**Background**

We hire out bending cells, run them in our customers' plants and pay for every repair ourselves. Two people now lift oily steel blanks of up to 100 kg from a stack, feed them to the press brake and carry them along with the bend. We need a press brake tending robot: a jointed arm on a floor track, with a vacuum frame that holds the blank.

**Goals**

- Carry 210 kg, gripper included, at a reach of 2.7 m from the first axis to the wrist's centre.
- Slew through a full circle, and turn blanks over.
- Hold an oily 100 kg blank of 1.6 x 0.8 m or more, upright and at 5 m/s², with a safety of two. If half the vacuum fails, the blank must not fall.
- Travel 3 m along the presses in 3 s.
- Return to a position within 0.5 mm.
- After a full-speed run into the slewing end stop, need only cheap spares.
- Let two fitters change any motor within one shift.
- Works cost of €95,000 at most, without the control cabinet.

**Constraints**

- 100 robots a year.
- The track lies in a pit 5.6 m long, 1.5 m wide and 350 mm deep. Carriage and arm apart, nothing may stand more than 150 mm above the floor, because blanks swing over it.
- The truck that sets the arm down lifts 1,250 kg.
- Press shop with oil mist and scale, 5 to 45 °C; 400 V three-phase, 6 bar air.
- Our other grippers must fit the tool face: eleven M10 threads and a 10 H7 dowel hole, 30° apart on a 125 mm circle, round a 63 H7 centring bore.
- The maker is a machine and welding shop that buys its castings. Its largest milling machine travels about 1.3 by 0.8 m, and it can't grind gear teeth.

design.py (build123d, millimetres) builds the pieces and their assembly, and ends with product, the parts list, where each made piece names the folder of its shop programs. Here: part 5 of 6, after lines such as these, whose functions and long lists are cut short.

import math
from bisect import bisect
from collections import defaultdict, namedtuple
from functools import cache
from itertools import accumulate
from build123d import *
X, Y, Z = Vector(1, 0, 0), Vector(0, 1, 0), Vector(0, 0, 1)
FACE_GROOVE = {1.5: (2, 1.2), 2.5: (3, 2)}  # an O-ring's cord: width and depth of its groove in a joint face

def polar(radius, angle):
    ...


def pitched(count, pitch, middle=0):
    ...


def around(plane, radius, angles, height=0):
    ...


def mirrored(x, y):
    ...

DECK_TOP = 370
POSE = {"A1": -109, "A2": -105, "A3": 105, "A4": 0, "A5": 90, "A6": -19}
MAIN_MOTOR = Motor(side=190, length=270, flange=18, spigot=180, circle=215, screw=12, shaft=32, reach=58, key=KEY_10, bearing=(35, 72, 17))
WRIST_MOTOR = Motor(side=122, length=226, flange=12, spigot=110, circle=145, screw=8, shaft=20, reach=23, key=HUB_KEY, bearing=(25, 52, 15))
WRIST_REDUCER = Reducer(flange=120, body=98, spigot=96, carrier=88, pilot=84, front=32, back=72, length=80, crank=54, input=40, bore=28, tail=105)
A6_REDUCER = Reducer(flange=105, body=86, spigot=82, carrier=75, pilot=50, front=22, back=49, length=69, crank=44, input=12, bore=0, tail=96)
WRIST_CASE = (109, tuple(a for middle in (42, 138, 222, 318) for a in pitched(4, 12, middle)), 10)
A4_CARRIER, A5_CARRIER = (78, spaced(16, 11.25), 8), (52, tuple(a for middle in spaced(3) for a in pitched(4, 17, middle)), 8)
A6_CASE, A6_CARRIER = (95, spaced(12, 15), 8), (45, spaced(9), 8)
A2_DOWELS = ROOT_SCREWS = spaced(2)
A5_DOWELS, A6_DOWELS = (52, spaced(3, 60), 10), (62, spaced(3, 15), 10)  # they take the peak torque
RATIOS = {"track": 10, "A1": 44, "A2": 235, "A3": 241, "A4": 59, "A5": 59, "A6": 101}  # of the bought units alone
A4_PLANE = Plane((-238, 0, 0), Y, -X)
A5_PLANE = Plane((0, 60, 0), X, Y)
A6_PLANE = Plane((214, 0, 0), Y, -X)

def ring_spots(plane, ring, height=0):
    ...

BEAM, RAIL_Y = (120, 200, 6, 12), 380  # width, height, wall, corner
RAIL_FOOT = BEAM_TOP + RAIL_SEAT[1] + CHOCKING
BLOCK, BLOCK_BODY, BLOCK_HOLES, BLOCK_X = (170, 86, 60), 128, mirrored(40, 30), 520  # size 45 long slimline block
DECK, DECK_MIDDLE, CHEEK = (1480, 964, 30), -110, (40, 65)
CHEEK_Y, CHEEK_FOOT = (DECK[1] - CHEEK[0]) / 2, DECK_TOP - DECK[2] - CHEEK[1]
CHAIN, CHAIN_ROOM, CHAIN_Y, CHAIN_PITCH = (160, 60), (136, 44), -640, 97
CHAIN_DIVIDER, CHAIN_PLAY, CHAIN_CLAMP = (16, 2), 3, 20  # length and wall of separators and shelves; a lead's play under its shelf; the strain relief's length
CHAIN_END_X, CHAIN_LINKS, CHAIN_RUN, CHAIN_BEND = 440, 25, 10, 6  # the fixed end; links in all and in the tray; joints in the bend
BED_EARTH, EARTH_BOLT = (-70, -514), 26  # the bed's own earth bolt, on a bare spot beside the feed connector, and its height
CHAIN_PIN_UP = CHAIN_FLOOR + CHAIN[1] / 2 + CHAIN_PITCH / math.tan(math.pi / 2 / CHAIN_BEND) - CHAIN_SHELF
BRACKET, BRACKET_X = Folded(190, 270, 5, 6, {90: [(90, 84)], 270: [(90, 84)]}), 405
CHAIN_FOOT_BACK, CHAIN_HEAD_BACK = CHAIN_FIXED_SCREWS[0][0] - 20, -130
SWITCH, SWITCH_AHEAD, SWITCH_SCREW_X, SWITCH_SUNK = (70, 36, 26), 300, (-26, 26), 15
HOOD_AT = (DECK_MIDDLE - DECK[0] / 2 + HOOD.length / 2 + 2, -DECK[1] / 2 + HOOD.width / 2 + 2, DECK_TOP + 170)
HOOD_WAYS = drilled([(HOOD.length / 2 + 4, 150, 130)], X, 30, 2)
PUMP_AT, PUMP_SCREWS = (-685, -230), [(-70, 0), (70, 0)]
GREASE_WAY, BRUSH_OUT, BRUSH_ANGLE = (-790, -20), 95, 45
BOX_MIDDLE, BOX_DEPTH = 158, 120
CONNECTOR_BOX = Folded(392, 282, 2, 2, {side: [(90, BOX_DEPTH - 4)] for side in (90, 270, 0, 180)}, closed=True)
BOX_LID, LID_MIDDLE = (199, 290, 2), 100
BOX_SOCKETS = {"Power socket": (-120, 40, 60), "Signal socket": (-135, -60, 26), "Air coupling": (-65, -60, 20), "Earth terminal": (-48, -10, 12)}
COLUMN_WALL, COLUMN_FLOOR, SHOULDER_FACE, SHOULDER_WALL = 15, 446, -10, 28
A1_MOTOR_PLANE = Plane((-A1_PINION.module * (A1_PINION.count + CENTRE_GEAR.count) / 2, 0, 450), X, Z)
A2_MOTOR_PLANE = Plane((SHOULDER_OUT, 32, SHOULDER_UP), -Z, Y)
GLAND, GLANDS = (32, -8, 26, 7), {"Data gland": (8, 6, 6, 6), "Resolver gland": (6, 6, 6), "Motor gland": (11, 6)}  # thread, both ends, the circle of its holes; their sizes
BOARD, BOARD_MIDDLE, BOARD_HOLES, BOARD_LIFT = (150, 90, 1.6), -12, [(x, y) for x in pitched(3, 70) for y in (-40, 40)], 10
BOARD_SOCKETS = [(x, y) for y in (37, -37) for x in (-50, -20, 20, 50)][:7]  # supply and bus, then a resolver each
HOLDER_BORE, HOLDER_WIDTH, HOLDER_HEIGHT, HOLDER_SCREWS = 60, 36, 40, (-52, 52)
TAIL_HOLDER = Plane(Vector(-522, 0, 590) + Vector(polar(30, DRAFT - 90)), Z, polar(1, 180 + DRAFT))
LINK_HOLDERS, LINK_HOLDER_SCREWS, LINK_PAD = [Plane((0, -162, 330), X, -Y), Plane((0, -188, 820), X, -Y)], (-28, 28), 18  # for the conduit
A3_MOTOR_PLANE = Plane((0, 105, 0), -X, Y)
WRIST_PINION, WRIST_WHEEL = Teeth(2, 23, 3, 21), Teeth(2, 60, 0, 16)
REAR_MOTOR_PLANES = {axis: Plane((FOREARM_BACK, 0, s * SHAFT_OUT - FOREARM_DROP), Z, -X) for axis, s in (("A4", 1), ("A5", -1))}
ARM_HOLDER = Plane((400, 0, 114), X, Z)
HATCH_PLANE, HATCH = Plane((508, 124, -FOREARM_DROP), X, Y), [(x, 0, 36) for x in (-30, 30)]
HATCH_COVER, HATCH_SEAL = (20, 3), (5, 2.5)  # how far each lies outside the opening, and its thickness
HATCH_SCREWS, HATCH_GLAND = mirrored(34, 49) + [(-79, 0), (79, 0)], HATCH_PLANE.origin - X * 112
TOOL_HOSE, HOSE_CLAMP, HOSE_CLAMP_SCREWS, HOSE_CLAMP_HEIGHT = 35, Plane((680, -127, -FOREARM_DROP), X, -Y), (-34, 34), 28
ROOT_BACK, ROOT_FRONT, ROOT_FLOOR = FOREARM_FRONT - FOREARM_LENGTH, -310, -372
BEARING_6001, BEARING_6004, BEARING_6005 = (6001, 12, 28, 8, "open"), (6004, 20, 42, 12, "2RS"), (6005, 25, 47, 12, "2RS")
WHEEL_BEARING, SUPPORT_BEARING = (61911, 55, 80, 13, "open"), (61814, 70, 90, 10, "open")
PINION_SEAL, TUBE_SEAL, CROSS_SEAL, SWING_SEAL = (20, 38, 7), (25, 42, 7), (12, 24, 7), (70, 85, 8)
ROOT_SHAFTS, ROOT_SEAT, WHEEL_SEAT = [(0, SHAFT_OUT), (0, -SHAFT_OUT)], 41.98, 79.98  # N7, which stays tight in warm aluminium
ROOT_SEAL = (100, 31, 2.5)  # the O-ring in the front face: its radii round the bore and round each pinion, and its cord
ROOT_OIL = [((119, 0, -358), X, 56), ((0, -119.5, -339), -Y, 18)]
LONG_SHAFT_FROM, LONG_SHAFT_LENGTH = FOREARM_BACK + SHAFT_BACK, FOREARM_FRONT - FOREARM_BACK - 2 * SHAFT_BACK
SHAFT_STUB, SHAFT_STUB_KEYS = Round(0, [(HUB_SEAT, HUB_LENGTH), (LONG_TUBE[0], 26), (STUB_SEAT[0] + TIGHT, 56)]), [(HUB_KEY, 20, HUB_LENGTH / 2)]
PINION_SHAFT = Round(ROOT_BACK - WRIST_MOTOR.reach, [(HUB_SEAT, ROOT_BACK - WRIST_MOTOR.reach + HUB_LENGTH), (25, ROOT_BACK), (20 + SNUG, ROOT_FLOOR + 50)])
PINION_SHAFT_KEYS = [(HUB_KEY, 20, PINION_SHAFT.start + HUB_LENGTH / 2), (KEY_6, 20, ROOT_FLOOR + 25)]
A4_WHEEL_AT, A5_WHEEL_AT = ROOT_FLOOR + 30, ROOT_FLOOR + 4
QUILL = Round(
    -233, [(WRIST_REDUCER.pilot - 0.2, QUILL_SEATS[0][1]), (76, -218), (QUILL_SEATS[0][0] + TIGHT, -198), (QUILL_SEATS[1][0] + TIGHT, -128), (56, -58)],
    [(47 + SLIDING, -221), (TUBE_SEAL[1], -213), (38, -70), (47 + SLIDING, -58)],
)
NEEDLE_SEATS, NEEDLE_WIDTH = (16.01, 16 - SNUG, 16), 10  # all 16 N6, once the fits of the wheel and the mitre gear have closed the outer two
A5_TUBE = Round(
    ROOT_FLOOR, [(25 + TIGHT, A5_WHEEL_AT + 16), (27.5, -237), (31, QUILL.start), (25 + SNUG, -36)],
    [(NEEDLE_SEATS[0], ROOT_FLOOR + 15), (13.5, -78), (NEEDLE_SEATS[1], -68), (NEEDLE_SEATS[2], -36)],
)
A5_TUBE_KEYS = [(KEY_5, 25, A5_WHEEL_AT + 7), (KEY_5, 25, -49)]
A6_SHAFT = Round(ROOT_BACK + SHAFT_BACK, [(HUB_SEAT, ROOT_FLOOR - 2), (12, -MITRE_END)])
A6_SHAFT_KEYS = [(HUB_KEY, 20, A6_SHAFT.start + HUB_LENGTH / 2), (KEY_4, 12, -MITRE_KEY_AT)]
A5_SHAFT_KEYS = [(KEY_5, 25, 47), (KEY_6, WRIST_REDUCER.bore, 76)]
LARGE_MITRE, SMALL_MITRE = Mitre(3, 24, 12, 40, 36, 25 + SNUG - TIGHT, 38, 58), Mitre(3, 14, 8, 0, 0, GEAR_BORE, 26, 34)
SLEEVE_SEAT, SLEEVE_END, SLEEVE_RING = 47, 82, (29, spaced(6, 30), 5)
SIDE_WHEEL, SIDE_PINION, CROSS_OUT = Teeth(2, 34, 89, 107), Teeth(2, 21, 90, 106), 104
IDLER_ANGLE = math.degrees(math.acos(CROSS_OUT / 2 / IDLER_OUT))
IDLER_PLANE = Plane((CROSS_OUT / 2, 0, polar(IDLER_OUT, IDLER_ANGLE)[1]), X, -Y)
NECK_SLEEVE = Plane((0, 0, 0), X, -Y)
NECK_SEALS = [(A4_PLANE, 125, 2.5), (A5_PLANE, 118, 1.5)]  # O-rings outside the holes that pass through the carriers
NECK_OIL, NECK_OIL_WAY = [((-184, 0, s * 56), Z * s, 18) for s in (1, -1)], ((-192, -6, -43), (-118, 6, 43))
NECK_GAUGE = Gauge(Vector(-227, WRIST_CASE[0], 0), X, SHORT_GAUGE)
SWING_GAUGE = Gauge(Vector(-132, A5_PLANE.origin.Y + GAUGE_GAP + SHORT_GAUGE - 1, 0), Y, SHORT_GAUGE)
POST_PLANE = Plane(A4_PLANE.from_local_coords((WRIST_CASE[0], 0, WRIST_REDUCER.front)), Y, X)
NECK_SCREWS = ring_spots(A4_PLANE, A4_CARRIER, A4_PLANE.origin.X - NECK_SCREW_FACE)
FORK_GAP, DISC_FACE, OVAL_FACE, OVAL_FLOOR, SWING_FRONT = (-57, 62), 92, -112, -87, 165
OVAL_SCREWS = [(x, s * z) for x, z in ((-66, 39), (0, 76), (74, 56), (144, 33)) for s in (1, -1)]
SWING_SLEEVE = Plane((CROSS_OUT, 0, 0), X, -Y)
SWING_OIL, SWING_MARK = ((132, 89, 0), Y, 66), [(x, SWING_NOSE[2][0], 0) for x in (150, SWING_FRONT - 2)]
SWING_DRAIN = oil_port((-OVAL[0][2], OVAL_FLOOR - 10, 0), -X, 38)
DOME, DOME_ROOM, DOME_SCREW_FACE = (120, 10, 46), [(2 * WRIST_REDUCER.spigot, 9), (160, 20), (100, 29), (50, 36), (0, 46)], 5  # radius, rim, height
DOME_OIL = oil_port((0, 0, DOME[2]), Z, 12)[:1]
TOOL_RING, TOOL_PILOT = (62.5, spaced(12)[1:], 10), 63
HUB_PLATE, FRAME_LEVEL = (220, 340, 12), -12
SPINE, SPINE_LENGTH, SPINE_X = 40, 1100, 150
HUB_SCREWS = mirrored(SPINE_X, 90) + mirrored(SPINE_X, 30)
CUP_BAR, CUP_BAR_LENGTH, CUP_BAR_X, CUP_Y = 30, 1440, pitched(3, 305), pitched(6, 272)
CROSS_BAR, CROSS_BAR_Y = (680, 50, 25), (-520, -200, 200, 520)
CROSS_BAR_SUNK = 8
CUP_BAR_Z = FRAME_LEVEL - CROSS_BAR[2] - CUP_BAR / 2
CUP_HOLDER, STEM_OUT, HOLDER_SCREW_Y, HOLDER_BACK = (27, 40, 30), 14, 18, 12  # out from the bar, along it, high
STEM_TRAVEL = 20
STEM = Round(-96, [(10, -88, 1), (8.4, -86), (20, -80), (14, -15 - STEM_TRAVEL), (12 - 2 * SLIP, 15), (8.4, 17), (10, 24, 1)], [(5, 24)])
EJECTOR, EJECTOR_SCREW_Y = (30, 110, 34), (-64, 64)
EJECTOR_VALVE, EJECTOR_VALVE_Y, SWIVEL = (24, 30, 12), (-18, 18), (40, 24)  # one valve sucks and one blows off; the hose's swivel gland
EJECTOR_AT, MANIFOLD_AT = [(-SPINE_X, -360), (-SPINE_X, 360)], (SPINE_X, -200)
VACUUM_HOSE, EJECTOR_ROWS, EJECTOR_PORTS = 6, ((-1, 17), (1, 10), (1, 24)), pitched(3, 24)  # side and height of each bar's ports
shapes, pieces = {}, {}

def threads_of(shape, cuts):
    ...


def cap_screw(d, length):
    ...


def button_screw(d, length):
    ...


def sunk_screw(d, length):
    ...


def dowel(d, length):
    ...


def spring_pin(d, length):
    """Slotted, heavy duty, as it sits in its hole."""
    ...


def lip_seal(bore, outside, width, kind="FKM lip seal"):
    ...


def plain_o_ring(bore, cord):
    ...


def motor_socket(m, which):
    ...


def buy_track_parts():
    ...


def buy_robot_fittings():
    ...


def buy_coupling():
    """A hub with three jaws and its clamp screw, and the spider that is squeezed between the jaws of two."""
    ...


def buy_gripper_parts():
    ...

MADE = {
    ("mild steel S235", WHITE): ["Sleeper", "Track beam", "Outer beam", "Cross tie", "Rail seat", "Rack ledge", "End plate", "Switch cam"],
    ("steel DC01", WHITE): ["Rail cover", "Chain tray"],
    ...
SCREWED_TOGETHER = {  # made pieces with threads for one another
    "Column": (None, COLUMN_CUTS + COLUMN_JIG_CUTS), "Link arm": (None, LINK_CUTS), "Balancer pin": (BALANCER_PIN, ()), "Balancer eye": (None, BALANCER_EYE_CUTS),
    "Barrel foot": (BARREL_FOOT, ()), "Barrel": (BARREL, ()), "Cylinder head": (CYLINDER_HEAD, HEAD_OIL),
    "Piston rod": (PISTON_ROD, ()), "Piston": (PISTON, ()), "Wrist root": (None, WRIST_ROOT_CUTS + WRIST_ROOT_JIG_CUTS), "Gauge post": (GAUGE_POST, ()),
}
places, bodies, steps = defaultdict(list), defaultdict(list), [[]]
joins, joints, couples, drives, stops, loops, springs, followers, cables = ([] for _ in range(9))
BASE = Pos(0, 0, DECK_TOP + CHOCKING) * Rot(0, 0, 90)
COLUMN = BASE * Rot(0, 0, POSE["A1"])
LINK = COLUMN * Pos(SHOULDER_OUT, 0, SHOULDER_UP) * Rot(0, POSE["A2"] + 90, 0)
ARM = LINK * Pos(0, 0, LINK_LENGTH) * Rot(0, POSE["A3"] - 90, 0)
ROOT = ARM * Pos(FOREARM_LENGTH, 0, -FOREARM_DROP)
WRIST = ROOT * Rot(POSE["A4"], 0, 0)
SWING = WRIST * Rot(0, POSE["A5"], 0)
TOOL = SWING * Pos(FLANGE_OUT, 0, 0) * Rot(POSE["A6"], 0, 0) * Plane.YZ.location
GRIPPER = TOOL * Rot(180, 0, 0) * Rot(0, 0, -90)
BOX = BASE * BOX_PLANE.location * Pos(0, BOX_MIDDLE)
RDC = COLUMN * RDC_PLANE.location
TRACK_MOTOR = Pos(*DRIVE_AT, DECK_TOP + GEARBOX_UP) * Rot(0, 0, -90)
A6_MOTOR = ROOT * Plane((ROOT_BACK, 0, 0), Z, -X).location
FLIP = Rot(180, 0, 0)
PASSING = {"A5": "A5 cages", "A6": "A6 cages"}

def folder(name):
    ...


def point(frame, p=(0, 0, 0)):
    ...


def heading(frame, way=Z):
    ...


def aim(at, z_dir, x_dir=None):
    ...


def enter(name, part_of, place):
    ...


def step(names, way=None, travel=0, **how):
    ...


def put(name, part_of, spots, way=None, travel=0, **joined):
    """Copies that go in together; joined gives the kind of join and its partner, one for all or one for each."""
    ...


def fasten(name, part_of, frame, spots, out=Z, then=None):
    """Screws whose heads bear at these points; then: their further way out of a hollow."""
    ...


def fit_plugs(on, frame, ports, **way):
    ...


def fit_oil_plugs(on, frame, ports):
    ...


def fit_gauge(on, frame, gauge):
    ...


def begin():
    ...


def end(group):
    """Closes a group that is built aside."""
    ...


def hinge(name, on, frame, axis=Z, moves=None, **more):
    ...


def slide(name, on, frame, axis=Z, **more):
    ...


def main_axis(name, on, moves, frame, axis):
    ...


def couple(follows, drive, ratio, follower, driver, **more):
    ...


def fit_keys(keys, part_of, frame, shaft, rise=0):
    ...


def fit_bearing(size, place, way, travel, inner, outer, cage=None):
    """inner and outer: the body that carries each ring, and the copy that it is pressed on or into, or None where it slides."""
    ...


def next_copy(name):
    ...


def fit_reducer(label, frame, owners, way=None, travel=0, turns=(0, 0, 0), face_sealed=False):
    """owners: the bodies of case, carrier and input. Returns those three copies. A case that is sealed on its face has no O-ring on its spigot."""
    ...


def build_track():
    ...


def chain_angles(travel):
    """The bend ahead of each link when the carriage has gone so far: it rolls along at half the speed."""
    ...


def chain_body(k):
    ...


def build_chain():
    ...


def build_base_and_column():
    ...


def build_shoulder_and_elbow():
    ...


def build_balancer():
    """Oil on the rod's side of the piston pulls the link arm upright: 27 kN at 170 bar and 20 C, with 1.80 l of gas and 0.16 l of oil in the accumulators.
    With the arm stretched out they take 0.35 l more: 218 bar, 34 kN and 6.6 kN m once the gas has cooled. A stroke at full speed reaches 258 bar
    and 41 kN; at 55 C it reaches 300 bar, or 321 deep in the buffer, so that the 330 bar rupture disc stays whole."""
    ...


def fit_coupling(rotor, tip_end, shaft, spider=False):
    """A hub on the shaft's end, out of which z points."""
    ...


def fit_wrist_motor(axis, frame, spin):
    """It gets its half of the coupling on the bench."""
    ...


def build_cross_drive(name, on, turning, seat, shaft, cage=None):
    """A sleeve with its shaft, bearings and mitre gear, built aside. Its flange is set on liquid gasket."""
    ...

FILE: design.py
def build_idler(turn):
    seat = SWING * IDLER_PLANE.location
    out = heading(seat)
    put("Idler pin", "swing", seat, out, 45, press="Swing housing-1")
    begin()
    wheel = put("Side wheel", "A6 idler", seat * Rot(0, 0, turn))
    for z, way in ((SIDE_WHEEL.start, -Z), (SIDE_WHEEL.end - BEARING_6001[3], Z)):
        fit_bearing(BEARING_6001, seat * Pos(0, 0, z), way, 10, ("swing", None), ("A6 idler", wheel))
    step(end("idler"), out, 30)
    put("Circlip", "swing", seat * Pos(0, 0, SIDE_WHEEL.end + 0.02), heading(seat, -X), 16)
    hinge("A6 idler", "swing", seat)
    return wheel


def meshed(turn, toward, driver, follower):
    """The follower's turn at which a tooth stands in the driver's gap, when it lies at the angle toward from the driver."""
    return toward + 180 + (180 - (turn - toward) * driver.count) / follower.count


def fit_face_seal(plane, bore, cord):
    place = WRIST * plane.location
    put(plain_o_ring(bore, cord), "wrist", place * Pos(0, 0, cord / 2 - FACE_GROOVE[cord][1]), heading(place), 10)


def build_long_shaft(axis, side):
    line, rotor, ahead = ARM * aim((LONG_SHAFT_FROM, 0, REAR_MOTOR_PLANES[axis].origin.Z), X, Z * side), f"{axis} rotor", heading(ARM, X)
    begin()
    shaft = put("Long shaft", rotor, line)
    for tip_end, way in ((line, -ahead), (line * Pos(0, 0, LONG_SHAFT_LENGTH) * FLIP, ahead)):
        stub = put("Shaft stub", rotor, tip_end, way, 35, press=shaft, weld=shaft)
        fit_keys(SHAFT_STUB_KEYS, rotor, tip_end, stub)
        fit_coupling(rotor, tip_end * FLIP, stub)
    step(end(f"{axis} long shaft"), -ahead, LONG_SHAFT_LENGTH + 60)  # through its motor's seat; a hand in the hatch leads it on


def build_wrist():
    root, axis, ahead = ROOT * Plane.YZ.location, WRIST * Plane.YZ.location, heading(ROOT, X)
    a4, a5, a6 = ROOT * A4_PLANE.location, SWING * A5_PLANE.location, SWING * A6_PLANE.location
    left, down = heading(WRIST, Y), heading(SWING, X)
    main_axis("A4", "forearm", "wrist", a4, -Z)
    main_axis("A5", "wrist", "swing", a5, Z)
    main_axis("A6", "swing", "flange", a6, -Z)
    begin()
    neck = put("Wrist body", "wrist", WRIST)
    for seal in NECK_SEALS:
        fit_face_seal(*seal)
    fit_oil_plugs("wrist", WRIST, NECK_OIL)
    begin()
    quill = put("Quill", "wrist", axis, press=neck)
    put(lip_seal(*TUBE_SEAL), "wrist", axis * Pos(0, 0, QUILL.inside[1][1]) * FLIP, -ahead, 25, press=quill)
    for z, way in ((QUILL.start, -Z), (QUILL.inside[-2][1], Z)):
        fit_bearing(BEARING_6005, axis * Pos(0, 0, z), way, 14, ("A5 tube", "A5 tube-1"), ("wrist", None))
    tube = put("A5 tube", "A5 tube", axis, -ahead, 200)
    fit_keys(A5_TUBE_KEYS[1:], "A5 tube", axis, tube)
    for k, way, travel in ((2, ahead, 49), (3, ahead, 17), (0, -ahead, 17)):
        seat = axis * Pos(0, 0, A5_TUBE.inside[k][1] - NEEDLE_WIDTH)
        needles = [enter(f"Needle bearing {part}", owner, seat) for part, owner in (("cup", "A5 tube"), ("cage", "A6 cages"))]
        step(needles, way, travel)
        joins.append([needles[0], tube, "press"])
    put("Shaft seal", "A5 tube", axis * Pos(0, 0, A5_TUBE.start + 1), -ahead, 8, press=tube)
    tube_mitre = put("Large mitre gear", "A5 tube", axis * FLIP, ahead, 25, press=tube)
    put("Thrust washer", "A6 rotor", axis * Pos(0, 0, A6_SHAFT.outside[0][1]), -ahead, 5)
    core = put("A6 shaft", "A6 rotor", axis, -ahead, 360)
    put("Large thrust washer", "A6 rotor", axis * FLIP * Pos(0, 0, SMALL_MITRE.back), ahead, 22)
    fit_keys(A6_SHAFT_KEYS[1:], "A6 rotor", axis, core)
    core_mitre = put("Small mitre gear", "A6 rotor", axis * FLIP, ahead, 22, press=core)
    step(end("quill"), -ahead, 230)
    begin()
    _, a4_carrier, a4_input = fit_reducer("Wrist reducer", a4, ("forearm", "wrist", "A4 input"), face_sealed=True)
    fasten("Gauge post", "forearm", ROOT * POST_PLANE.location, [(0, 0, 0)])  # it is turned home as the root comes on
    step(end("A4 reducer"), -ahead, 170)
    for at in NECK_SCREWS:
        fasten(cap_screw(8, 35), "wrist", WRIST, [at], X, then=heading(WRIST, (0, at.Y, at.Z)))
        steps[-1][-1]["path"].insert(1, ahead * 10)  # clear of its spot face
    put("Wrist reducer cover", "forearm", a4, -ahead, 90)
    a4_wheel = put("A4 wheel", "A4 input", root * Pos(0, 0, A4_WHEEL_AT), -ahead, 75, press=a4_input)
    fit_keys(A5_TUBE_KEYS[:1], "A5 tube", axis, tube)
    a5_wheel = put("A5 wheel", "A5 tube", axis * Pos(0, 0, A5_WHEEL_AT + WRIST_WHEEL.end) * FLIP, -ahead, 50, press=tube)
    fit_keys(A6_SHAFT_KEYS[:1], "A6 rotor", axis, core, -30)
    fit_coupling("A6 rotor", axis * Pos(0, 0, A6_SHAFT.start) * FLIP, core)
    fit_bearing(WHEEL_BEARING, root * Pos(0, 0, ROOT_FLOOR - WHEEL_BEARING[3]), -Z, 40, ("A5 tube", a5_wheel), ("forearm", "Wrist root-1"))

    begin()
    case, pinions = put("Wrist root", "forearm", root), {}
    for name, (x, y) in zip(("A4", "A5"), ROOT_SHAFTS):
        line, rotor = root * Pos(x, y) * Rot(0, 0, math.copysign(90, y)), f"{name} rotor"
        put(lip_seal(*PINION_SEAL), "forearm", line * Pos(0, 0, ROOT_BACK + 13), -ahead, 25, press=case)
        for z, way in ((ROOT_BACK, -Z), (ROOT_FLOOR - 12, Z)):
            fit_bearing(BEARING_6004, line * Pos(0, 0, z), way, 80, (rotor, next_copy("Pinion shaft")), ("forearm", case), PASSING.get(name))
        shaft = put("Pinion shaft", rotor, line, -ahead, 115)
        fit_keys(PINION_SHAFT_KEYS[:1], rotor, line, shaft)
        fit_coupling(rotor, line * Pos(0, 0, PINION_SHAFT.start) * FLIP, shaft, spider=True)
        fit_keys(PINION_SHAFT_KEYS[1:], rotor, line, shaft, 60)
        place = Pos(0, 0, ROOT_FLOOR + 50) * FLIP if name == "A4" else Pos(0, 0, ROOT_FLOOR)
        pinions[name] = put("Wrist pinion", rotor, line * place, ahead, 65, press=shaft)
    fit_oil_plugs("forearm", root, ROOT_OIL)
    put("Root seal", "forearm", root * Pos(0, 0, ROOT_SEAL[2] / 2 - FACE_GROOVE[ROOT_SEAL[2]][1]), ahead, 10)
    step(end("wrist root"), -ahead, 100)  # warm, so that it slides over the A5 wheel's bearing
    fasten(cap_screw(10, 55), "forearm", a4, around(Plane.XY, WRIST_CASE[0], ROOT_SCREWS[1:], WRIST_REDUCER.front), -Z)
    fit_gauge("wrist", WRIST, NECK_GAUGE)
    fit_wrist_motor("A6", A6_MOTOR, 90)
    put(spring_pin(10, 20), "forearm", [root * Pos(p) for p in around(Plane.XY, WRIST_CASE[0], ROOT_SCREWS, ROOT_BACK - 10)], -ahead, 12, press=case)
    step(end("wrist"), ahead, 260)
    fasten(cap_screw(10, 180), "forearm", a4, ring_spots(Plane.XY, WRIST_CASE, WRIST_REDUCER.front), -Z)

    put("Swing housing", "swing", SWING, down, 190)
    begin()
    a5_spin = 180 / LARGE_MITRE.count
    _, a5_carrier, a5_input = fit_reducer("Wrist reducer", a5, ("swing", "wrist", "A5 input"), turns=(0, -POSE["A5"], a5_spin - POSE["A5"]))
    put(spring_pin(10, 20), "wrist", [WRIST * aim(p, Y) for p in ring_spots(A5_PLANE, A5_DOWELS, -10)], -left, 12, press=a5_carrier)
    cross = WRIST * aim((0, 0, 0), Y, X) * Rot(0, 0, a5_spin)
    begin()
    shaft = put("A5 shaft", "A5 input", cross, press=a5_input)
    fit_keys(A5_SHAFT_KEYS, "A5 input", cross, shaft)
    a5_mitre = put("Large mitre gear", "A5 input", cross, -left, 25, press=shaft)
    step(end("A5 shaft"), -left, 40)
    step(end("A5 reducer"), left, 70)
    fasten(cap_screw(8, 75), "wrist", WRIST, ring_spots(A5_PLANE, A5_CARRIER, 61), Y)
    a5_cover = put("Wrist reducer cover", "swing", a5, left, 40)

    first = 180 / SMALL_MITRE.count  # each gear of the train stands with a tooth in the next one's gap
    idle = meshed(first + POSE["A5"], IDLER_ANGLE, SIDE_PINION, SIDE_WHEEL)
    last = meshed(idle, -IDLER_ANGLE, SIDE_WHEEL, SIDE_PINION)
    lines, fork = [WRIST * NECK_SLEEVE.location * Rot(0, 0, first), SWING * SWING_SLEEVE.location * Rot(0, 0, last)], SWING * NECK_SLEEVE.location
    near = build_cross_drive("Bearing sleeve", "wrist", "A6 near shaft", WRIST * NECK_SLEEVE.location, lines[0], "A6 near cages")
    bearing_at = SLEEVE_END - SUPPORT_BEARING[3]
    put(lip_seal(*SWING_SEAL), "swing", fork * Pos(0, 0, bearing_at - SWING_SEAL[2] - 1), -left, 50, press="Swing housing-1")
    fit_bearing(SUPPORT_BEARING, fork * Pos(0, 0, bearing_at), Z, 45, ("wrist", "Bearing sleeve-1"), ("swing", "Swing housing-1"))
    dome = a5 * Pos(0, 0, WRIST_REDUCER.back)  # the fork has centred itself on that bearing before the reducer's case is screwed tight
    put("Wrist dome", "swing", dome, left, 40)
    fasten(cap_screw(10, 60), "swing", dome, ring_spots(Plane.XY, WRIST_CASE, DOME_SCREW_FACE))
    fit_plugs("swing", dome, DOME_OIL)
    far = build_cross_drive("Far sleeve", "swing", "A6 far shaft", SWING * SWING_SLEEVE.location, lines[1])
    wheel = build_idler(idle)
    near_pinion = put("Side pinion", "A6 near shaft", lines[0], -left, 30, press=near[0])
    far_pinion = put("Side pinion", "A6 far shaft", lines[1], -left, 30, press=far[0])
    for owner, line in zip(("A6 near shaft", "A6 far shaft"), lines):
        put("Circlip", owner, line * Pos(0, 0, SIDE_PINION.end + 0.02), heading(line, -X), 16)
    cover = SWING * aim((0, OVAL_FACE, 0), -Y, X)  # on liquid gasket
    put("Oval cover", "swing", cover, -left, 10)
    fasten(cap_screw(5, 16), "swing", cover, [(x, y, 7) for x, y in OVAL_SCREWS])
    fit_oil_plugs("swing", SWING, [SWING_OIL])
    fit_plugs("swing", SWING, SWING_DRAIN)
    fit_gauge("swing", SWING, SWING_GAUGE)
    begin()
    a6_spin = 180 + first + last
    _, a6_carrier, a6_input = fit_reducer("A6 reducer", a6, ("swing", "flange", "A6 input"), turns=(0, -POSE["A6"], a6_spin))
    a6_mitre = put("Small mitre gear", "A6 input", a6 * Rot(0, 0, a6_spin) * Pos(0, 0, A6_PLANE.origin.X - CROSS_OUT) * FLIP, -down, 22, press=a6_input)
    step(end("A6 reducer"), down, 50)
    fasten(cap_screw(8, 40), "swing", a6, ring_spots(Plane.XY, A6_CASE, A6_REDUCER.front), -Z, then=down * 40)
    put(spring_pin(10, 20), "flange", [a6 * Rot(0, 0, -POSE["A6"]) * Pos(p) for p in ring_spots(Plane.XY, A6_DOWELS, -10)], down, 12, press=a6_carrier)
    put("Tool flange", "flange", TOOL, down, 15)
    fasten(sunk_screw(8, 40), "flange", TOOL, ring_spots(Plane.XY, A6_CARRIER))

    for name, s in (("A4", 1), ("A5", -1)):
        build_long_shaft(name, s)
        fit_wrist_motor(name, ARM * REAR_MOTOR_PLANES[name].location, 90 - 90 * s)
    hatch = ARM * HATCH_PLANE.location
    put("Motor gland", "forearm", ARM * aim(HATCH_GLAND, Y, -Z), heading(hatch), 12)
    put("Hatch seal", "forearm", ARM * Pos(0, HATCH_SEAL[1] / 2 - FACE_GROOVE[HATCH_SEAL[1]][1], 0), heading(hatch), 10)
    put("Hatch cover", "forearm", hatch, heading(hatch), 10)
    fasten(button_screw(5, 10), "forearm", hatch, [(x, y, HATCH_COVER[1]) for x, y in HATCH_SCREWS])

    for name, on, frame in (
        ("A4 input", "forearm", a4), ("A5 input", "wrist", cross), ("A5 tube", "wrist", axis * FLIP), ("A5 cages", "forearm", ARM * REAR_MOTOR_PLANES["A5"].location),
        ("A6 input", "swing", a6 * FLIP), ("A6 far shaft", "swing", lines[1]), ("A6 near cages", "wrist", lines[0]), ("A6 near shaft", "A6 near cages", lines[0]), ("A6 cages", "wrist", axis * FLIP),
    ):
        hinge(name, on, frame)
    spur = -WRIST_WHEEL.count / WRIST_PINION.count
    couple("A4 input", "A4", -RATIOS["A4"], a4_input, a4_carrier, unit=True)
    couple("A4 rotor", "A4 input", spur, pinions["A4"], a4_wheel)
    couple("A5 input", "A5", 1 - RATIOS["A5"], a5_input, a5_cover, unit=True)
    couple("A5 tube", "A5 input", -1, tube_mitre, a5_mitre)
    couple("A5 rotor", "A5 tube", spur, pinions["A5"], a5_wheel)
    couple("A6 input", "A6", RATIOS["A6"], a6_input, a6_carrier, unit=True)
    couple("A6 far shaft", "A6 input", -1, far[1], a6_mitre)
    couple("A6 idler", "A6 far shaft", -SIDE_PINION.count / SIDE_WHEEL.count, wheel, far_pinion)
    couple("A6 near shaft", "A6 idler", -SIDE_WHEEL.count / SIDE_PINION.count, near_pinion, wheel)
    couple("A6 rotor", "A6 near shaft", -1, core_mitre, near[1])
    couple("A5 cages", "A4", -spur, pinions["A5"], a5_wheel)
    couple("A6 near cages", "A5", -1, near_pinion, wheel)
    couple("A6 cages", "A6 near cages", -1, core_mitre, near[1])


def slot_nuts(spots, out):
    """Slid into a bar's slot from its end; each point lies on the bar's face."""
    put("Slot nut", "flange", [GRIPPER * aim(p, out, Y.cross(out)) for p in spots], heading(GRIPPER, Y), CUP_BAR_LENGTH)


def build_gripper():
    up, along, side = (heading(GRIPPER, way) for way in (Z, Y, X))
    under, spine_x, hub = FRAME_LEVEL - CROSS_BAR[2], (-SPINE_X, SPINE_X), GRIPPER * Rot(0, 0, 90)
    put(dowel(10, 20), "flange", hub * Pos(TOOL_RING[0], 0, FRAME_LEVEL), -up, 15, press="Tool flange-1")
    begin()
    spines = put("Spine bar", "flange", [GRIPPER * Pos(x, 0, FRAME_LEVEL + SPINE / 2) for x in spine_x])
    crossings = [(x, y) for x in spine_x for y in CROSS_BAR_Y]
    slot_nuts([(x, y, FRAME_LEVEL) for x, y in HUB_SCREWS + crossings], -Z)
    slot_nuts([(x, y + dy, FRAME_LEVEL + SPINE) for x, y in [*EJECTOR_AT, MANIFOLD_AT] for dy in EJECTOR_SCREW_Y], Z)
    put("Hub plate", "flange", hub * Pos(0, 0, FRAME_LEVEL - HUB_PLATE[2]), -up, 10)
    fasten(cap_screw(6, 20), "flange", GRIPPER, [(x, y, FRAME_LEVEL - HUB_PLATE[2]) for x, y in HUB_SCREWS], -Z)
    put("Cross bar", "flange", [GRIPPER * Pos(0, y, under) for y in CROSS_BAR_Y], -up, 10)
    fasten(cap_screw(6, 25), "flange", GRIPPER, [(x, y, under + CROSS_BAR_SUNK) for x, y in crossings], -Z)
    for s in (1, -1):
        put(f"End cap {SPINE}", "flange", [GRIPPER * aim((x, s * SPINE_LENGTH / 2, FRAME_LEVEL + SPINE / 2), Y * s, X) for x in spine_x], along * s, 12, press=spines)
    put("Ejector", "flange", [GRIPPER * Pos(x, y, FRAME_LEVEL + SPINE) for x, y in EJECTOR_AT], up, 10)
    put("Manifold", "flange", GRIPPER * Pos(*MANIFOLD_AT, FRAME_LEVEL + SPINE), up, 10)
    fasten(cap_screw(6, 12), "flange", GRIPPER, [(x, y + dy, FRAME_LEVEL + SPINE + 4) for x, y in [*EJECTOR_AT, MANIFOLD_AT] for dy in EJECTOR_SCREW_Y])
    put("Gripper adapter", "flange", hub, up, 50)
    step(end("gripper"), -up, 70)
    fasten(cap_screw(10, 40), "flange", hub, ring_spots(Plane.XY, TOOL_RING, FRAME_LEVEL - HUB_PLATE[2]), -Z, then=up * -100)
    top, collar = CUP_HOLDER[2] / 2, STEM.outside[2][1]
    for x in CUP_BAR_X:
        begin()
        bar, face = put("Cup bar", "flange", GRIPPER * Pos(x, 0, CUP_BAR_Z)), x + CUP_BAR / 2
        slot_nuts([(x, y, under) for y in CROSS_BAR_Y], Z)
        slot_nuts([(face, y + HOLDER_SCREW_Y, CUP_BAR_Z) for y in CUP_Y], X)
        holders = put("Cup holder", "flange", [GRIPPER * Pos(face, y, CUP_BAR_Z) for y in CUP_Y], side, 10)
        fasten(cap_screw(6, 35), "flange", GRIPPER, [(face + CUP_HOLDER[0], y + HOLDER_SCREW_Y, CUP_BAR_Z) for y in CUP_Y], X)
        for holder, y in zip(holders, CUP_Y):
            cup, spot = f"cup {len(places['Cup stem']) + 1}", GRIPPER * Pos(face + STEM_OUT, y, CUP_BAR_Z) * Rot(0, 0, math.copysign(90, x + SPINE_X))
            spring = put("Cup spring", "flange", spot * Pos(0, 0, collar), -up, 130)
            stem = put("Cup stem", cup, spot, -up, 160)
            elbow = put("Hose elbow", cup, spot * Pos(0, 0, top), up, 30)
            put("Suction cup", cup, spot * Pos(0, 0, STEM.outside[1][1]), -up, 50)
            slide(cup, "flange", spot, range=[0, STEM_TRAVEL])
            stops.extend({"joint": cup, "at": at, "between": [name, holder]} for at, name in ((0, elbow), (STEM_TRAVEL, stem)))
            springs.append({"copy": spring, "from": ["flange", point(spot, (0, 0, -top))], "to": [cup, point(spot, (0, 0, collar))]})
        for s in (1, -1):
            put(f"End cap {CUP_BAR}", "flange", GRIPPER * aim((x, s * CUP_BAR_LENGTH / 2, CUP_BAR_Z), Y * s, X), along * s, 12, press=bar)
        step(end(bar.lower()), -up, 200)
        fasten(cap_screw(6, 25), "flange", GRIPPER, [(x, y, FRAME_LEVEL - CROSS_BAR_SUNK) for y in CROSS_BAR_Y], then=up * 100)


# ======================================================================== Cables and hoses

SHEATH, POWER, SIGNAL, AIR, EARTH = "black rubber", "dark grey plastic", "#35553c plastic", "#d9dde0 plastic", "#8f9a2c plastic"
MOTOR_CABLE, RESOLVER_CABLE, DATA_CABLE, TOOL_CABLE, AIR_HOSE, EARTH_WIRE = {MAIN_MOTOR: 16, WRIST_MOTOR: 11}, 6, 8, 7, 10, 8
LAY, TIE_BAND = 20, 5  # the radius on which nine strands lie round the middle one; the width of a cable tie
# The energy chain's leads are continuous-flex PUR types for a bend of 10 diameters. To be thin enough for that, each motor has its own
CHAIN_LEADS = {
    **dict.fromkeys(("track", "A1", "A2", "A3"), MOTOR_CABLE[MAIN_MOTOR]), **dict.fromkeys(("A4", "A5", "A6"), MOTOR_CABLE[WRIST_MOTOR]),
    "data": 12, "air": 12, "earth": EARTH_WIRE, "resolver": RESOLVER_CABLE, "pump": 6, "switch": 6,
}
# Its lanes from the near side: a motor's cable on the outside of the bend and, beyond the shelf, another lead on the inside
CHAIN_LANES = [("A1",), ("A4", "data"), ("A5", "air"), ("A2", "earth"), ("A6", "resolver"), ("A3", "pump"), ("track", "switch")]
LANE_PITCH = (CHAIN_ROOM[0] + CHAIN_DIVIDER[1]) / len(CHAIN_LANES)
LANE_Y = pitched(len(CHAIN_LANES), LANE_PITCH)
PLUG_LEADS, PLUG_LAY = ("A6", "A3", "A2", "A5", "A1", "A4"), 18  # in turn round the sealing insert of the power plug, and on what radius


def via(on, frame, *points):
    """Points of a cable's way on one body: (x, y, z), or (x, y, z, heading)."""
    return [(on, point(frame, p[:3]), heading(frame, Vector(p[3])).normalized() if p[3:] else None) for p in points]


def smooth(way):
    """Gives the points without a heading one that leads from neighbour to neighbour."""
    legs = [(b[1] - a[1]).normalized() for a, b in zip(way, way[1:])]
    return [(on, at, (before + after).normalized() if ahead is None else ahead) for (on, at, ahead), before, after in zip(way, legs[:1] + legs, legs + legs[-1:])]


def backward(way):
    return [(on, at, -ahead) for on, at, ahead in smooth(way)[::-1]]


def strand(way, up, slot, radius=LAY, slots=9):
    """One of the strands that lie round a way, without twist; slot None is the middle one."""
    laid = []
    for on, at, ahead in smooth(way):
        up = (up - ahead * up.dot(ahead)).normalized()
        a, b = (0, 0) if slot is None else polar(radius, 360 / slots * slot)
        laid.append((on, at + up * a + ahead.cross(up) * b, ahead))
    return laid


def cable(d, finish, way):
    cables.append({"d": d, "finish": finish, "through": [list(knot) for knot in smooth(way)]})


def plug(on, frame, motor, which):
    """Straight into a motor's power (0) or resolver (1) socket."""
    return via(on, frame, (*motor_socket(motor, which), -Z))


def chain_seats():
    """Each lead, and where it lies in a link: across it, and toward the inside of the bend."""
    for y, lane in zip(LANE_Y, CHAIN_LANES):
        floor = -CHAIN_ROOM[1] / 2
        for lead in lane:
            room = CHAIN_LEADS[lead] + CHAIN_PLAY
            yield lead, y, floor + room / 2
            floor += room + CHAIN_DIVIDER[1]


def through_chain(lead):
    y, z = next(seat for name, *seat in chain_seats() if name == lead)
    links = [knot for k, place in enumerate(places["Chain link"]) for knot in via(chain_body(k), place, (CHAIN_PITCH / 2, y, z, X))]
    feed = via("bed", places["Feed connector"][0], (CHAIN_FOOT_BACK, y, CHAIN[1] / 2 + z, X))
    return feed + links + via("carriage", places["Chain head"][0], *[(CHAIN_HEAD_BACK + x, y, CHAIN_PIN_UP - z, -X) for x in (CHAIN_CLAMP, 0)])


def lay_track_cables():
    lids, deck = BOX * Pos(0, 0, CONNECTOR_BOX.t + BOX_DEPTH + BOX_LID[2]), Pos(0, 0, DECK_TOP)

    def into(socket):
        return via("carriage", lids, (*BOX_SOCKETS[socket][:2], shapes[socket].bounding_box().max.Z, -Z))

    bundle = via("carriage", deck, (60, CHAIN_Y - 55, 65, -X), (-100, CHAIN_Y - 40, 165, (-0.4, 0.45, 0.8))) + into("Power socket")
    for slot, lead in enumerate(PLUG_LEADS):
        cable(CHAIN_LEADS[lead], POWER, through_chain(lead) + strand(bundle, Z, slot + 0.5, PLUG_LAY, len(PLUG_LEADS)))
    for lead, name, finish, lane, drop in (("data", "Signal socket", "grey plastic", -26, 80), ("air", "Air coupling", SHEATH, -11, 80), ("earth", "Earth terminal", EARTH, 2, 100)):
        x, d = BOX_SOCKETS[name][0], CHAIN_LEADS[lead]
        outside = via("carriage", deck, (x + drop + d, CHAIN_Y + lane, 26, -X), (x + 15 + d / 2, CHAIN_Y + lane + 30 - d, drop, (-0.45, 0.2, 1)))
        cable(d, finish, through_chain(lead) + outside + into(name))
    for k, (lead, finish, sag) in enumerate((("track", POWER, 10), ("resolver", SIGNAL, -20), ("pump", "grey plastic", -20))):
        d, lane, x = CHAIN_LEADS[lead], 18 + 14 * k, -480 + 16 * k
        way = through_chain(lead) + via("carriage", deck, (150, CHAIN_Y + lane + 10, sag), (-90, CHAIN_Y + lane + 15, -85, -X), (-350, CHAIN_Y + lane + 30, -45))
        if k < 2:
            socket = plug("carriage", TRACK_MOTOR, MAIN_MOTOR, k)
            y = socket[0][1].Y
            cable(d, finish, way + via("carriage", deck, (x, -480, 9, Y), (x, y - 185, 9, Y), (x, y - 115, 80, Z), (-525, y - 115, 340, Z), (-558, y - 58, 407, (-0.55, 1, 0))) + socket)
        else:
            hole = point(Pos(*HOOD_AT) * FLIP, HOOD_WAYS[0].at) - Z * DECK_TOP
            cable(d, finish, way + via("carriage", deck, (x, -460, 30, Y), (*hole, -X), (PUMP_AT[0] + 30, PUMP_AT[1] - 45, hole.Z, Y)))
    level = CHEEK_FOOT - SWITCH[2] / 2
    cable(CHAIN_LEADS["switch"], "grey plastic", through_chain("switch") + via("carriage", Pos(), (230, -560, 335, (0, 0.5, -1)), (290, -478, level, (1, 0.5, 0)), (BRACKET_X - SWITCH[0] / 2, -CHEEK_Y, level, X)))
    on_bed, on_base = places["Earth bolt"]
    feed = via("bed", places["Feed connector"][0], (CHAIN_FOOT_BACK - 40, 45, CHAIN[1], Z), (CHAIN_FOOT_BACK - 45, 86, CHAIN[1] + 40))
    cable(EARTH_WIRE, EARTH, feed + via("bed", on_bed, (0, 0, CHAIN[1], -Z), (0, 0, EARTH_BOLT, -Z)))
    cable(EARTH_WIRE, EARTH, via("carriage", lids, (*BOX_SOCKETS["Earth terminal"][:2], -14, -Z)) + via("carriage", on_base, (0, 0, EARTH_BOLT, -Z)))


def lay_grease_lines():
    """From the pump down through the deck, to the pinion's brush and round the edge of the rail covers to each runner block."""
    under = Pos(0, 0, DECK_TOP - DECK[2])
    down = via("carriage", Pos(0, 0, DECK_TOP), (PUMP_AT[0] - 30, PUMP_AT[1] + 45, 40, Y), (-770, -70, 45), (*GREASE_WAY, 0, -Z), (*GREASE_WAY, -DECK[2], -Z))
    cable(4, AIR, smooth(down) + via("carriage", places["Grease brush"][0], (-9, 0, -20, X)))
    edge, nipple = CHEEK_Y - CHEEK[0] / 2 - 5, RAIL_FOOT + 48 - under.position.Z
    for slot, (t, s) in zip((0, 2, 4, 7), mirrored(1, 1)):
        end = DECK_MIDDLE + t * (BLOCK_X - BLOCK[0] / 2)
        x = end - t * 25
        across = [(GREASE_WAY[0] + 40, GREASE_WAY[1] + 10 * s, -24 - 4 * t, X), (x - 60, GREASE_WAY[1] + 10 * s, -9 - 3 * t, X), (x, GREASE_WAY[1] + 70 * s, -6, Y * s)]
        round_cover = [(x, s * (edge - 16), -6, Y * s), (x, s * edge, -22, -Z), (x, s * edge, nipple + 20, -Z), (x, s * (edge - 20), nipple, Y * -s), (end, s * RAIL_Y, nipple, X * t)]
        cable(4, AIR, strand(down, Z, slot, 6) + via("carriage", under, *across, *round_cover))

def lay_harness():
    motors = {
        "A1": ("column", COLUMN * A1_MOTOR_PLANE.location, MAIN_MOTOR), "A2": ("column", COLUMN * A2_MOTOR_PLANE.location, MAIN_MOTOR),
        "A3": ("forearm", ARM * A3_MOTOR_PLANE.location, MAIN_MOTOR), "A4": ("forearm", ARM * REAR_MOTOR_PLANES["A4"].location, WRIST_MOTOR),
        "A5": ("forearm", ARM * REAR_MOTOR_PLANES["A5"].location, WRIST_MOTOR), "A6": ("forearm", A6_MOTOR, WRIST_MOTOR),
    }
    # The strands twist freely in the tube through A1. From the column's window to the forearm they lie in a corrugated conduit.
    riser = via("carriage", BASE, (-230, 40, 100, (1, -0.3, -0.2)), (-90, 0, 85, X), (0, 0, 180, Z)) + via("column", COLUMN, (0, 0, COLUMN_FLOOR, Z))
    beside_motor = via("column", COLUMN, (-15, 62, 545, (-0.35, 0.8, 0.5)), (-110, 122, 572, -X), (-205, 124, 572, (-1, 0.12, 0)))
    conduit = smooth(
        via("column", COLUMN, (-285, 158, 572, (-0.8, 0.6, 0)), (-425, 183, 566, (-1, -0.25, 0))) + via("column", COLUMN * TAIL_HOLDER.location, (0, 0, HOLDER_HEIGHT, -Y))
        + via("column", COLUMN, (-470, -260, 470), (-200, -395, 425))
        + via("link arm", LINK, (-100, -425, -228, (1, 0, -0.1)), (92, -372, -112, (0.3, 0.5, 0.8)), (70, -265, 70, (-0.2, 0.3, 1)))
        + via("link arm", LINK, *[(*plane.offset(HOLDER_HEIGHT).origin, Z) for plane in LINK_HOLDERS], (-5, -295, 1072, (0.35, -0.62, 0.7)))
        + via("forearm", ARM, (200, -385, 55), (385, -220, 130)) + via("forearm", ARM * ARM_HOLDER.location, (0, 0, HOLDER_HEIGHT, Y)) + via("forearm", ARM, (215, 195, 140, -X))
    )
    # Each motor's leads from where they leave the bundle, in the frame of its link.
    gland = ARM.inverse() * places["Motor gland"][0]
    tails = {
        "A1": lambda k: [(-30 - 12 * k, 70, 600, Z), (-45 - 16 * k, 95, 720, Z), (-112 + 6 * k, 95, 787 - 22 * k, -X)],
        "A2": lambda k: [(90, 120, 630 - 30 * k), (222, 210, 768 - 160 * k, (0.1, 1, 0.4 - 0.4 * k)), (222, 302, 815 - 207 * k, Y), (238, 367 - 34 * k, 752 - 118 * k, (0.3, 0, 2 * k - 1))],
        "A3": lambda k: [(142 - 55 * k, 275, 130, Y), (142 - 78 * k, 375, 115, Y), (78 - 54 * k, 440 - 23 * k, 105 + 12 * k, (-1, 0, -0.2))],
        "A4": lambda k: [(-100, 150, 150 + 12 * k, -X), (-424, 150, 74 + 29 * k, -X), (-471, 110, 51 + 29 * k, (0, -1, -0.6))],
        "A5": lambda k: [(-100, 175, 140 + 12 * k, -X), (-420, 160, -106 + 29 * k, (-1, 0, -0.2)), (-472, 115, -126 + 29 * k, (0, -1, -0.3))],
        "A6": lambda k: [(135, 190 - 12 * k, 70, -Z), (300, 205, HATCH_GLAND.Z - 7 + 14 * k, X), *[(*point(gland, (*polar(GLAND[3], 90 * k), z)), -Y) for z in (GLAND[2], -22)]],
    }
    lids = BOX * Pos(0, 0, CONNECTOR_BOX.t + BOX_DEPTH + BOX_LID[2])

    def from_panel(socket, slot, spread):
        x, y, _ = BOX_SOCKETS[socket]
        behind = via("carriage", lids, (x, y, -14, -Z)) + via("carriage", BOX, (0.7 * x, 0.5 * y - 40, 0, (0.3, -0.2, -1)))
        return strand(behind, Z, slot, spread) + strand(riser + beside_motor + conduit, Z, slot)

    def from_board(k):
        (x, y), (_, start, end, circle), gland = BOARD_SOCKETS[k], GLAND, places[list(GLANDS)[k // 4]][0]
        inside = via("column", RDC, (x, y + BOARD_MIDDLE, BOARD_LIFT + BOARD[2], Z), *[(x - 26, y + BOARD_MIDDLE + 10 * (y < 0), 38, (-1, 0.4 * (y < 0), 0))] * bool(k % 4))
        inside += via("column", gland, *[(*polar(circle, 90 * k), z, Z) for z in (start, end)])
        return inside + via("column", COLUMN, (-350, 235 + 8 * (k % 2), 440 + 4 * k, (1, 0.1, 0.35)), (-272 + 8 * k, 162, 505 + 6 * (k % 2), (0.3, -1, 0.3)))

    def to_motor(axis, which):
        on, frame, motor = motors[axis]
        return via(on, COLUMN if on == "column" else ARM, *tails[axis](which)) + plug(on, frame, motor, which)

    top = 2 + len(riser)
    for k, (axis, slot, second) in enumerate((("A1", 1, 0), ("A2", 5, 0), ("A3", None, 1), ("A4", 0, 3), ("A5", 2, 5), ("A6", 4, 7)), 1):
        in_column = motors[axis][0] == "column"
        cable(MOTOR_CABLE[motors[axis][2]], POWER, from_panel("Power socket", slot, LAY)[:top if in_column else None] + to_motor(axis, 0))
        turn = via("column", COLUMN, (-150, 110 + 9 * k, 520, X)) if in_column else via("column", COLUMN, (-190 + 8 * k, 122, 535, (0.2, 0, 1))) + strand(riser + beside_motor + conduit, Z, second)[-len(conduit):]
        cable(RESOLVER_CABLE, SIGNAL, from_board(k) + turn + to_motor(axis, 1))
    cable(DATA_CABLE, "grey plastic", from_panel("Signal socket", 3, 5)[:top] + via("column", COLUMN, (-90, 108, 505, -X)) + backward(from_board(0)))
    cable(HOLDER_BORE, SHEATH, conduit)
    for on, at, ahead in conduit[-5:-2]:  # cable ties round the elbow's loop
        cable(TIE_BAND, "white plastic", via(on, aim(at, ahead), *[(*polar(HOLDER_BORE / 2 + 1, a), 0, polar(1, a + 90)) for a in range(0, 361, 45)]))

    # Air and signals for the gripper leave the conduit by a branch. A clamp on the forearm carries their loop above all that the gripper's frame sweeps,
    # and it ends in a swivel. It is long enough for half a turn of A4 and A6 each way, singly or in sum, to which the controller keeps them while this gripper is on.
    top = FRAME_LEVEL + SPINE + EJECTOR[2] + SWIVEL[1]
    tool_hose = smooth(
        [conduit[-3]] + via("forearm", ARM, (560, -150, 110, (1, 0, -0.45))) + via("forearm", ARM * HOSE_CLAMP.location, (0, 0, HOSE_CLAMP_HEIGHT, -Y))
        + via("forearm", ARM, (765, -295, -205, (0.5, -1, 0)), (1220, -550, -190, (1, 1.1, 0.2)))
        + via("swing", SWING, (-5, -255, 115, (0.1, 1, 0.6))) + via("flange", GRIPPER, (*MANIFOLD_AT, top, -Z))
    )
    cable(TOOL_HOSE, SHEATH, tool_hose)
    for socket, d, finish, slot, spread in (("Air coupling", AIR_HOSE, AIR, 6, 0), ("Signal socket", TOOL_CABLE, "grey plastic", 8, 5)):
        cable(d, finish, from_panel(socket, slot, spread)[:-3] + strand(tool_hose, Z, 2 * slot, 6))


def lay_gripper_hoses():
    level, (wide, long, high) = FRAME_LEVEL + SPINE, EJECTOR
    for circuit, (x, y) in enumerate(EJECTOR_AT):  # each feeds every other row, so that either alone holds a sheet on both sides of its middle
        side = math.copysign(1, y)
        for d, finish, z in ((8, AIR, level + high / 2), (5, "grey plastic", level + high - 5)):
            start = (MANIFOLD_AT[0] - SPINE / 2, MANIFOLD_AT[1] + 15 * side, z, -X)
            cable(d, finish, via("flange", GRIPPER, start, (x + 80, *start[1:]), *[(x, -100, z, Y)] * (side > 0), (x, y - side * long / 2, z, Y * side)))
        for bar, (s, z) in zip(CUP_BAR_X, EJECTOR_ROWS):
            for cup_y, port in zip(CUP_Y[circuit::2], EJECTOR_PORTS):
                outlet = Vector(bar + CUP_BAR / 2 + STEM_OUT - 12 * s, cup_y, CUP_BAR_Z + CUP_HOLDER[2] / 2 + 17)
                cup, rise = f"cup {CUP_BAR_X.index(bar) * len(CUP_Y) + CUP_Y.index(cup_y) + 1}", x + s * (28 + z)
                fall = outlet.X - (62 if s > 0 else -34)
                low = [Vector(*p, CUP_BAR_Z - 50 - 7 * circuit) for p in ((fall, cup_y), (rise, y + port))]
                run = (low[1] - low[0]).normalized()
                loop = [(fall, cup_y, CUP_BAR_Z, -Z), (*(low[0] + run * 45), run), (*(low[1] - run * 45), run), (rise, y + port, CUP_BAR_Z, Z), (rise, y + port, level + z - 26, Z)]
                cable(VACUUM_HOSE, AIR, via(cup, GRIPPER, (*outlet, X * -s)) + via("flange", GRIPPER, *loop, (x + s * (wide / 2 - 2), y + port, level + z, X * -s)))


CYCLE = [
    (1.8, -6, -71, 55, 3, 0, -58, -71),  # down to the stack of blanks
    (2.2, 3, 109, 25, 22, 0, -47, 19),  # lift one and bring it to the press
    (0.8, 3, 109, 38, -3, 0, -35, 19),  # feed it in to the back gauge
    (0.9, 3, 109, 46, -27, 0, 10, 19),  # follow the bend
    (1.4, 3, 109, 10, -25, 180, -15, 19),  # draw back and turn the sheet over
    (1.5, 0, 0, 0, 0, 0, 0, 0),
]


def show():
    """The cycle."""
    for (_, *before), (seconds, *after) in zip(CYCLE[-1:] + CYCLE, CYCLE):
        count = max(abs(after[0] - before[0]), 1)
        clock = [seconds * math.acos(1 - 2 * k / count) / math.pi for k in range(count + 1)]
        for k in range(1, count + 1):
            links, *angles = (a + (b - a) * k / count for a, b in zip(before, after))
            travel = 2 * CHAIN_PITCH * links
            rolled = {chain_body(i): now - drawn for i, (now, drawn) in enumerate(zip(chain_angles(travel), chain_angles(0))) if i}
            del rolled[chain_body(CHAIN_RUN + round(links) + CHAIN_BEND // 2)]  # the middle of the bend follows the tow pins
            yield {"move": {"track": travel, **dict(zip(POSE, angles)), **rolled}, "seconds": clock[k] - clock[k - 1], "steady": count > 1}


def copies(name):
    return [place * shapes[name] for place in places[name]]


def build():
    for (material, finish), names in MADE.items():
        for name in names:
            shapes[name] = globals()[f"make_{folder(name)}"]()
            pieces[name] = {"folder": folder(name), "material": material, "finish": finish}
    for name, features in SCREWED_TOGETHER.items():
        pieces[name]["threads"] = threads_of(*features)
    for stage in (buy_track_parts, buy_robot_fittings, buy_coupling, buy_gripper_parts, build_track, build_chain, build_base_and_column, build_shoulder_and_elbow, build_balancer, build_wrist, build_gripper):
        stage()
    lay_track_cables()
    lay_grease_lines()
    lay_harness()
    lay_gripper_hoses()


if __name__ == "__main__":
    build()
    assembly = Compound(children=[
        *copies("Sleeper"),  # Sleeper
        *copies("Track beam"),  # Track beam
        *copies("Outer beam"),  # Outer beam
        *copies("Cross tie"),  # Cross tie
        *copies("Rail seat"),  # Rail seat
        *copies("Rack ledge"),  # Rack ledge
        *copies("Switch cam"),  # Switch cam
        *copies("End plate"),  # End plate
        *copies("Levelling screw"),  # Levelling screw
        *copies("Rail chocking"),  # Rail chocking
        *copies("Rack chocking"),  # Rack chocking
        *copies("Block chocking"),  # Block chocking
        *copies("Foot chocking"),  # Foot chocking
        *copies("Runner block"),  # Runner block
        *copies("Guide rail"),  # Guide rail
        *copies("Cap screw M12x40"),  # Cap screw M12x40
        *copies("Rack"),  # Rack
        *copies("Cap screw M8x50"),  # Cap screw M8x50
        *copies("Track buffer"),  # Track buffer
        *copies("Chain tray"),  # Chain tray
        *copies("Button screw M8x12"),  # Button screw M8x12
        *copies("Button screw M8x40"),  # Button screw M8x40
        *copies("Earth bolt"),  # Earth bolt
        *copies("Carriage cheek"),  # Carriage cheek
        *copies("Carriage shoe"),  # Carriage shoe
        *copies("Cap screw M12x30"),  # Cap screw M12x30
        *copies("Track switch"),  # Track switch
        *copies("Cap screw M5x35"),  # Cap screw M5x35
        *copies("Rail cover"),  # Rail cover
        *copies("Button screw M6x12"),  # Button screw M6x12
        *copies("Deck"),  # Deck
        *copies("Grease brush"),  # Grease brush
        *copies("Track gearbox case"),  # Track gearbox case
        *copies("Track gearbox output"),  # Track gearbox output
        *copies("Track gearbox input"),  # Track gearbox input
        *copies("Track pinion"),  # Track pinion
        *copies("Pinion washer"),  # Pinion washer
        *copies("Cap screw M16x25"),  # Cap screw M16x25
        *copies("Cap screw M12x35"),  # Cap screw M12x35
        *copies("Main motor housing"),  # Main motor housing
        *copies("Main motor stator"),  # Main motor stator
        *copies("Main motor front bearing"),  # Main motor front bearing
        *copies("Main motor rear bearing"),  # Main motor rear bearing
        *copies("Main motor brake"),  # Main motor brake
        *copies("Main motor resolver"),  # Main motor resolver
        *copies("Main motor sockets"),  # Main motor sockets
        *copies("Main motor rotor"),  # Main motor rotor
        *copies("Grease pump"),  # Grease pump
        *copies("Cap screw M8x20"),  # Cap screw M8x20
        *copies("Carriage hood"),  # Carriage hood
        *copies("Hood grommet"),  # Hood grommet
        *copies("Chain bracket"),  # Chain bracket
        *copies("Cap screw M10x20"),  # Cap screw M10x20
        *copies("Chain foot"),  # Chain foot
        *copies("Feed connector"),  # Feed connector
        *copies("Cap screw M8x16"),  # Cap screw M8x16
        *copies("Chain head"),  # Chain head
        *copies("Lock nut"),  # Lock nut
        *copies("Chain link"),  # Chain link
        *copies("Tow pin"),  # Tow pin
        *copies("A1 reducer case"),  # A1 reducer case
        *copies("A1 reducer seal"),  # A1 reducer seal
        *copies("A1 reducer main bearing"),  # A1 reducer main bearing
        *copies("A1 reducer carrier"),  # A1 reducer carrier
        *copies("A1 reducer disc"),  # A1 reducer disc
        *copies("A1 reducer crank"),  # A1 reducer crank
        *copies("A1 reducer input"),  # A1 reducer input
        *copies("O-ring 396x2.5"),  # O-ring 396x2.5
        *copies("O-ring 197.6x1.5"),  # O-ring 197.6x1.5
        *copies("Centre gear"),  # Centre gear
        *copies("Cap screw M6x20"),  # Cap screw M6x20
        *copies("Column"),  # Column
        *copies("Stop lug"),  # Stop lug
        *copies("Crush tube"),  # Crush tube
        *copies("Stop buffer"),  # Stop buffer
        *copies("Cap screw M16x120"),  # Cap screw M16x120
        *copies("Cap screw M16x100"),  # Cap screw M16x100
        *copies("Base"),  # Base
        *copies("Lip seal 90x110"),  # Lip seal 90x110
        *copies("Taper plug"),  # Taper plug
        *copies("Cap screw M16x70"),  # Cap screw M16x70
        *copies("Foot washer"),  # Foot washer
        *copies("Foot bolt"),  # Foot bolt
        *copies("Cable tube"),  # Cable tube
        *copies("O-ring 177.6x1.5"),  # O-ring 177.6x1.5
        *copies("A1 pinion"),  # A1 pinion
        *copies("Stop cover"),  # Stop cover
        *copies("Trailing stop"),  # Trailing stop
        *copies("Stop shoe"),  # Stop shoe
        *copies("Stop washer"),  # Stop washer
        *copies("Cap screw M10x16"),  # Cap screw M10x16
        *copies("Dowel 10x20"),  # Dowel 10x20
        *copies("Spring pin 16x40"),  # Spring pin 16x40
        *copies("Spring pin 10x20"),  # Spring pin 10x20
        *copies("Cap screw M10x30"),  # Cap screw M10x30
        *copies("Connector box"),  # Connector box
        *copies("Box mullion"),  # Box mullion
        *copies("Box pillar"),  # Box pillar
        *copies("Connector panel"),  # Connector panel
        *copies("Lid gasket"),  # Lid gasket
        *copies("Power socket"),  # Power socket
        *copies("Power socket nut"),  # Power socket nut
        *copies("Signal socket"),  # Signal socket
        *copies("Signal socket nut"),  # Signal socket nut
        *copies("Air coupling"),  # Air coupling
        *copies("Air coupling nut"),  # Air coupling nut
        *copies("Earth terminal"),  # Earth terminal
        *copies("Earth terminal nut"),  # Earth terminal nut
        *copies("Connector lid"),  # Connector lid
        *copies("Button screw M8x16"),  # Button screw M8x16
        *copies("Resolver box"),  # Resolver box
        *copies("Data gland"),  # Data gland
        *copies("Gland nut"),  # Gland nut
        *copies("Resolver gland"),  # Resolver gland
        *copies("Board standoff"),  # Board standoff
        *copies("Lid pillar"),  # Lid pillar
        *copies("Button screw M5x10"),  # Button screw M5x10
        *copies("Resolver board"),  # Resolver board
        *copies("Cap screw M3x8"),  # Cap screw M3x8
        *copies("Resolver lid"),  # Resolver lid
        *copies("Resolver gasket"),  # Resolver gasket
        *copies("Harness holder"),  # Harness holder
        *copies("Long zeroing cartridge"),  # Long zeroing cartridge
        *copies("A2 reducer case"),  # A2 reducer case
        *copies("A2 reducer seal"),  # A2 reducer seal
        *copies("A2 reducer main bearing"),  # A2 reducer main bearing
        *copies("A2 reducer carrier"),  # A2 reducer carrier
        *copies("A2 reducer disc"),  # A2 reducer disc
        *copies("A2 reducer crank"),  # A2 reducer crank
        *copies("A2 reducer input"),  # A2 reducer input
        *copies("O-ring 356x2.5"),  # O-ring 356x2.5
        *copies("Cap screw M12x50"),  # Cap screw M12x50
        *copies("Link arm"),  # Link arm
        *copies("Link holder"),  # Link holder
        *copies("Button screw M8x30"),  # Button screw M8x30
